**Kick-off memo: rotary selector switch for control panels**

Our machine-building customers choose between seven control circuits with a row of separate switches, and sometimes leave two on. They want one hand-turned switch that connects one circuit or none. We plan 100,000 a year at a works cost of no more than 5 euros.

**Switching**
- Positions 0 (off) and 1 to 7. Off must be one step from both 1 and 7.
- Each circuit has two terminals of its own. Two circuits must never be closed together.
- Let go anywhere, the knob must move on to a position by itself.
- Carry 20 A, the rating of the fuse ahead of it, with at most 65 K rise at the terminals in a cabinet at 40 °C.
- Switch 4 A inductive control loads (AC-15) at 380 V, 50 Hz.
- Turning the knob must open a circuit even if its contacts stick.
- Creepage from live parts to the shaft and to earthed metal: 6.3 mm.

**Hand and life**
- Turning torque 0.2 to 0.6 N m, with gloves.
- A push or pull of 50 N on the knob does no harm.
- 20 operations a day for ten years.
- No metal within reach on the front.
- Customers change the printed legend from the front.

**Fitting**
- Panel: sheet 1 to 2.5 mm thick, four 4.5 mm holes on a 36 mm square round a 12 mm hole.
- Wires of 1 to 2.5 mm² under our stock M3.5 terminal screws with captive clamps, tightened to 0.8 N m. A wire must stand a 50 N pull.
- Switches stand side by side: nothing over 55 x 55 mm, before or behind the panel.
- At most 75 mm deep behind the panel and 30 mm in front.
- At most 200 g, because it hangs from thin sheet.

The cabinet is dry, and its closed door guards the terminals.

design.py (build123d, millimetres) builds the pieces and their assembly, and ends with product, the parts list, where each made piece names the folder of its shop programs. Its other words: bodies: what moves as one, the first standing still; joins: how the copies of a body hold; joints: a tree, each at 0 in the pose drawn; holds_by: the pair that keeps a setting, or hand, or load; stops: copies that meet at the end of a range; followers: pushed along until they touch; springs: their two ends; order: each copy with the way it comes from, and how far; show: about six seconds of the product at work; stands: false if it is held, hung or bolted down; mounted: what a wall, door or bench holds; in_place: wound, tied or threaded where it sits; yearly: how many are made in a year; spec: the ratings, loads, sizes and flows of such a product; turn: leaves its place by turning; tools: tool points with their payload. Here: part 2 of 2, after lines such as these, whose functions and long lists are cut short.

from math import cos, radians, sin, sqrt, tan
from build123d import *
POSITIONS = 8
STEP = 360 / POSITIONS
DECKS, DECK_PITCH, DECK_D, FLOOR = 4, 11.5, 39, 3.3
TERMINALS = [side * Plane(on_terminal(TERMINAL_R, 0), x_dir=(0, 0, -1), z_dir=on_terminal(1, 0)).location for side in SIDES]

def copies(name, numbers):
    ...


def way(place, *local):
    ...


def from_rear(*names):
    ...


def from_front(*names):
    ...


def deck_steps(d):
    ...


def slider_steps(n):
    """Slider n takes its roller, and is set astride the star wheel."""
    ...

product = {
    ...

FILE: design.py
    "order": [
        {"put": ["Detent housing-1"]}, {"group": "detent", "steps": [{"put": ["Star wheel-1"]}, *slider_steps(1), *slider_steps(2)]},
        from_rear("@detent"), from_rear("Detent spring-1", "Detent spring-2"), from_rear("Shaft-1"),
        *[step for d in range(1, DECKS + 1) for step in deck_steps(d)],
        {"put": ["Shaft clip-1"], "from": [0, 0, 1], "travel": 25}, from_rear("Rear cover-1"), from_rear("Tie nut-1", "Tie nut-2"),
        from_front("Mounting plate-1"), from_front("Tie screw-1", "Tie screw-2"),
        *[{"put": [f"Terminal screw-{k}", f"Wire clamp-{k}"], "from": way(place, 0, 0, 1), "travel": 15} for k, place in enumerate(TERMINALS, 1)],
        {"put": ["Terminal label-1"], "from": [0, 0, 1], "travel": 10}, {"put": ["Rating band-1"], "in_place": "wound"},
        from_front("Legend base-1"), from_front(*copies("Panel screw", range(1, 5))),
        from_front("Legend sheet-1"), from_front("Clear cover-1"), from_front("Knob-1"), from_front("Knob screw-1"),
    ],
    "show": [move for n in range(1, POSITIONS + 1) for move in ({"move": {"turn": n * STEP}, "seconds": 0.4}, {"move": {"turn": n * STEP}, "seconds": 0.35})],
    "stands": False,
    "mounted": ["Mounting plate-1", "Legend base-1"],
    "spec": {
        "volts": 380, "amps": 20, "hz": 50, "ka": 1, "watts_lost": 1, "cooling": "AN", "grams": 170,  # 20 A carried, 4 A switched in AC-15; 1 kA behind a 20 A fuse
        "ip": 0,  # IP00: open terminals, which the cabinet guards
        "mates": [["Mounting plate-1", "holes 36"], ["Legend base-1", "holes 36"], ["Fixed contact-1", "M3.5x0.6"]],
        "swap": {"pull": [-1, 0, 0], "grip": "Rear cover-1", "release": "knob screw, the cover's two catches and four panel screws", "live": False, "tools": True},
        "loads": [{"joint": "turn", "newton_metres": 0.6}],
    },
}
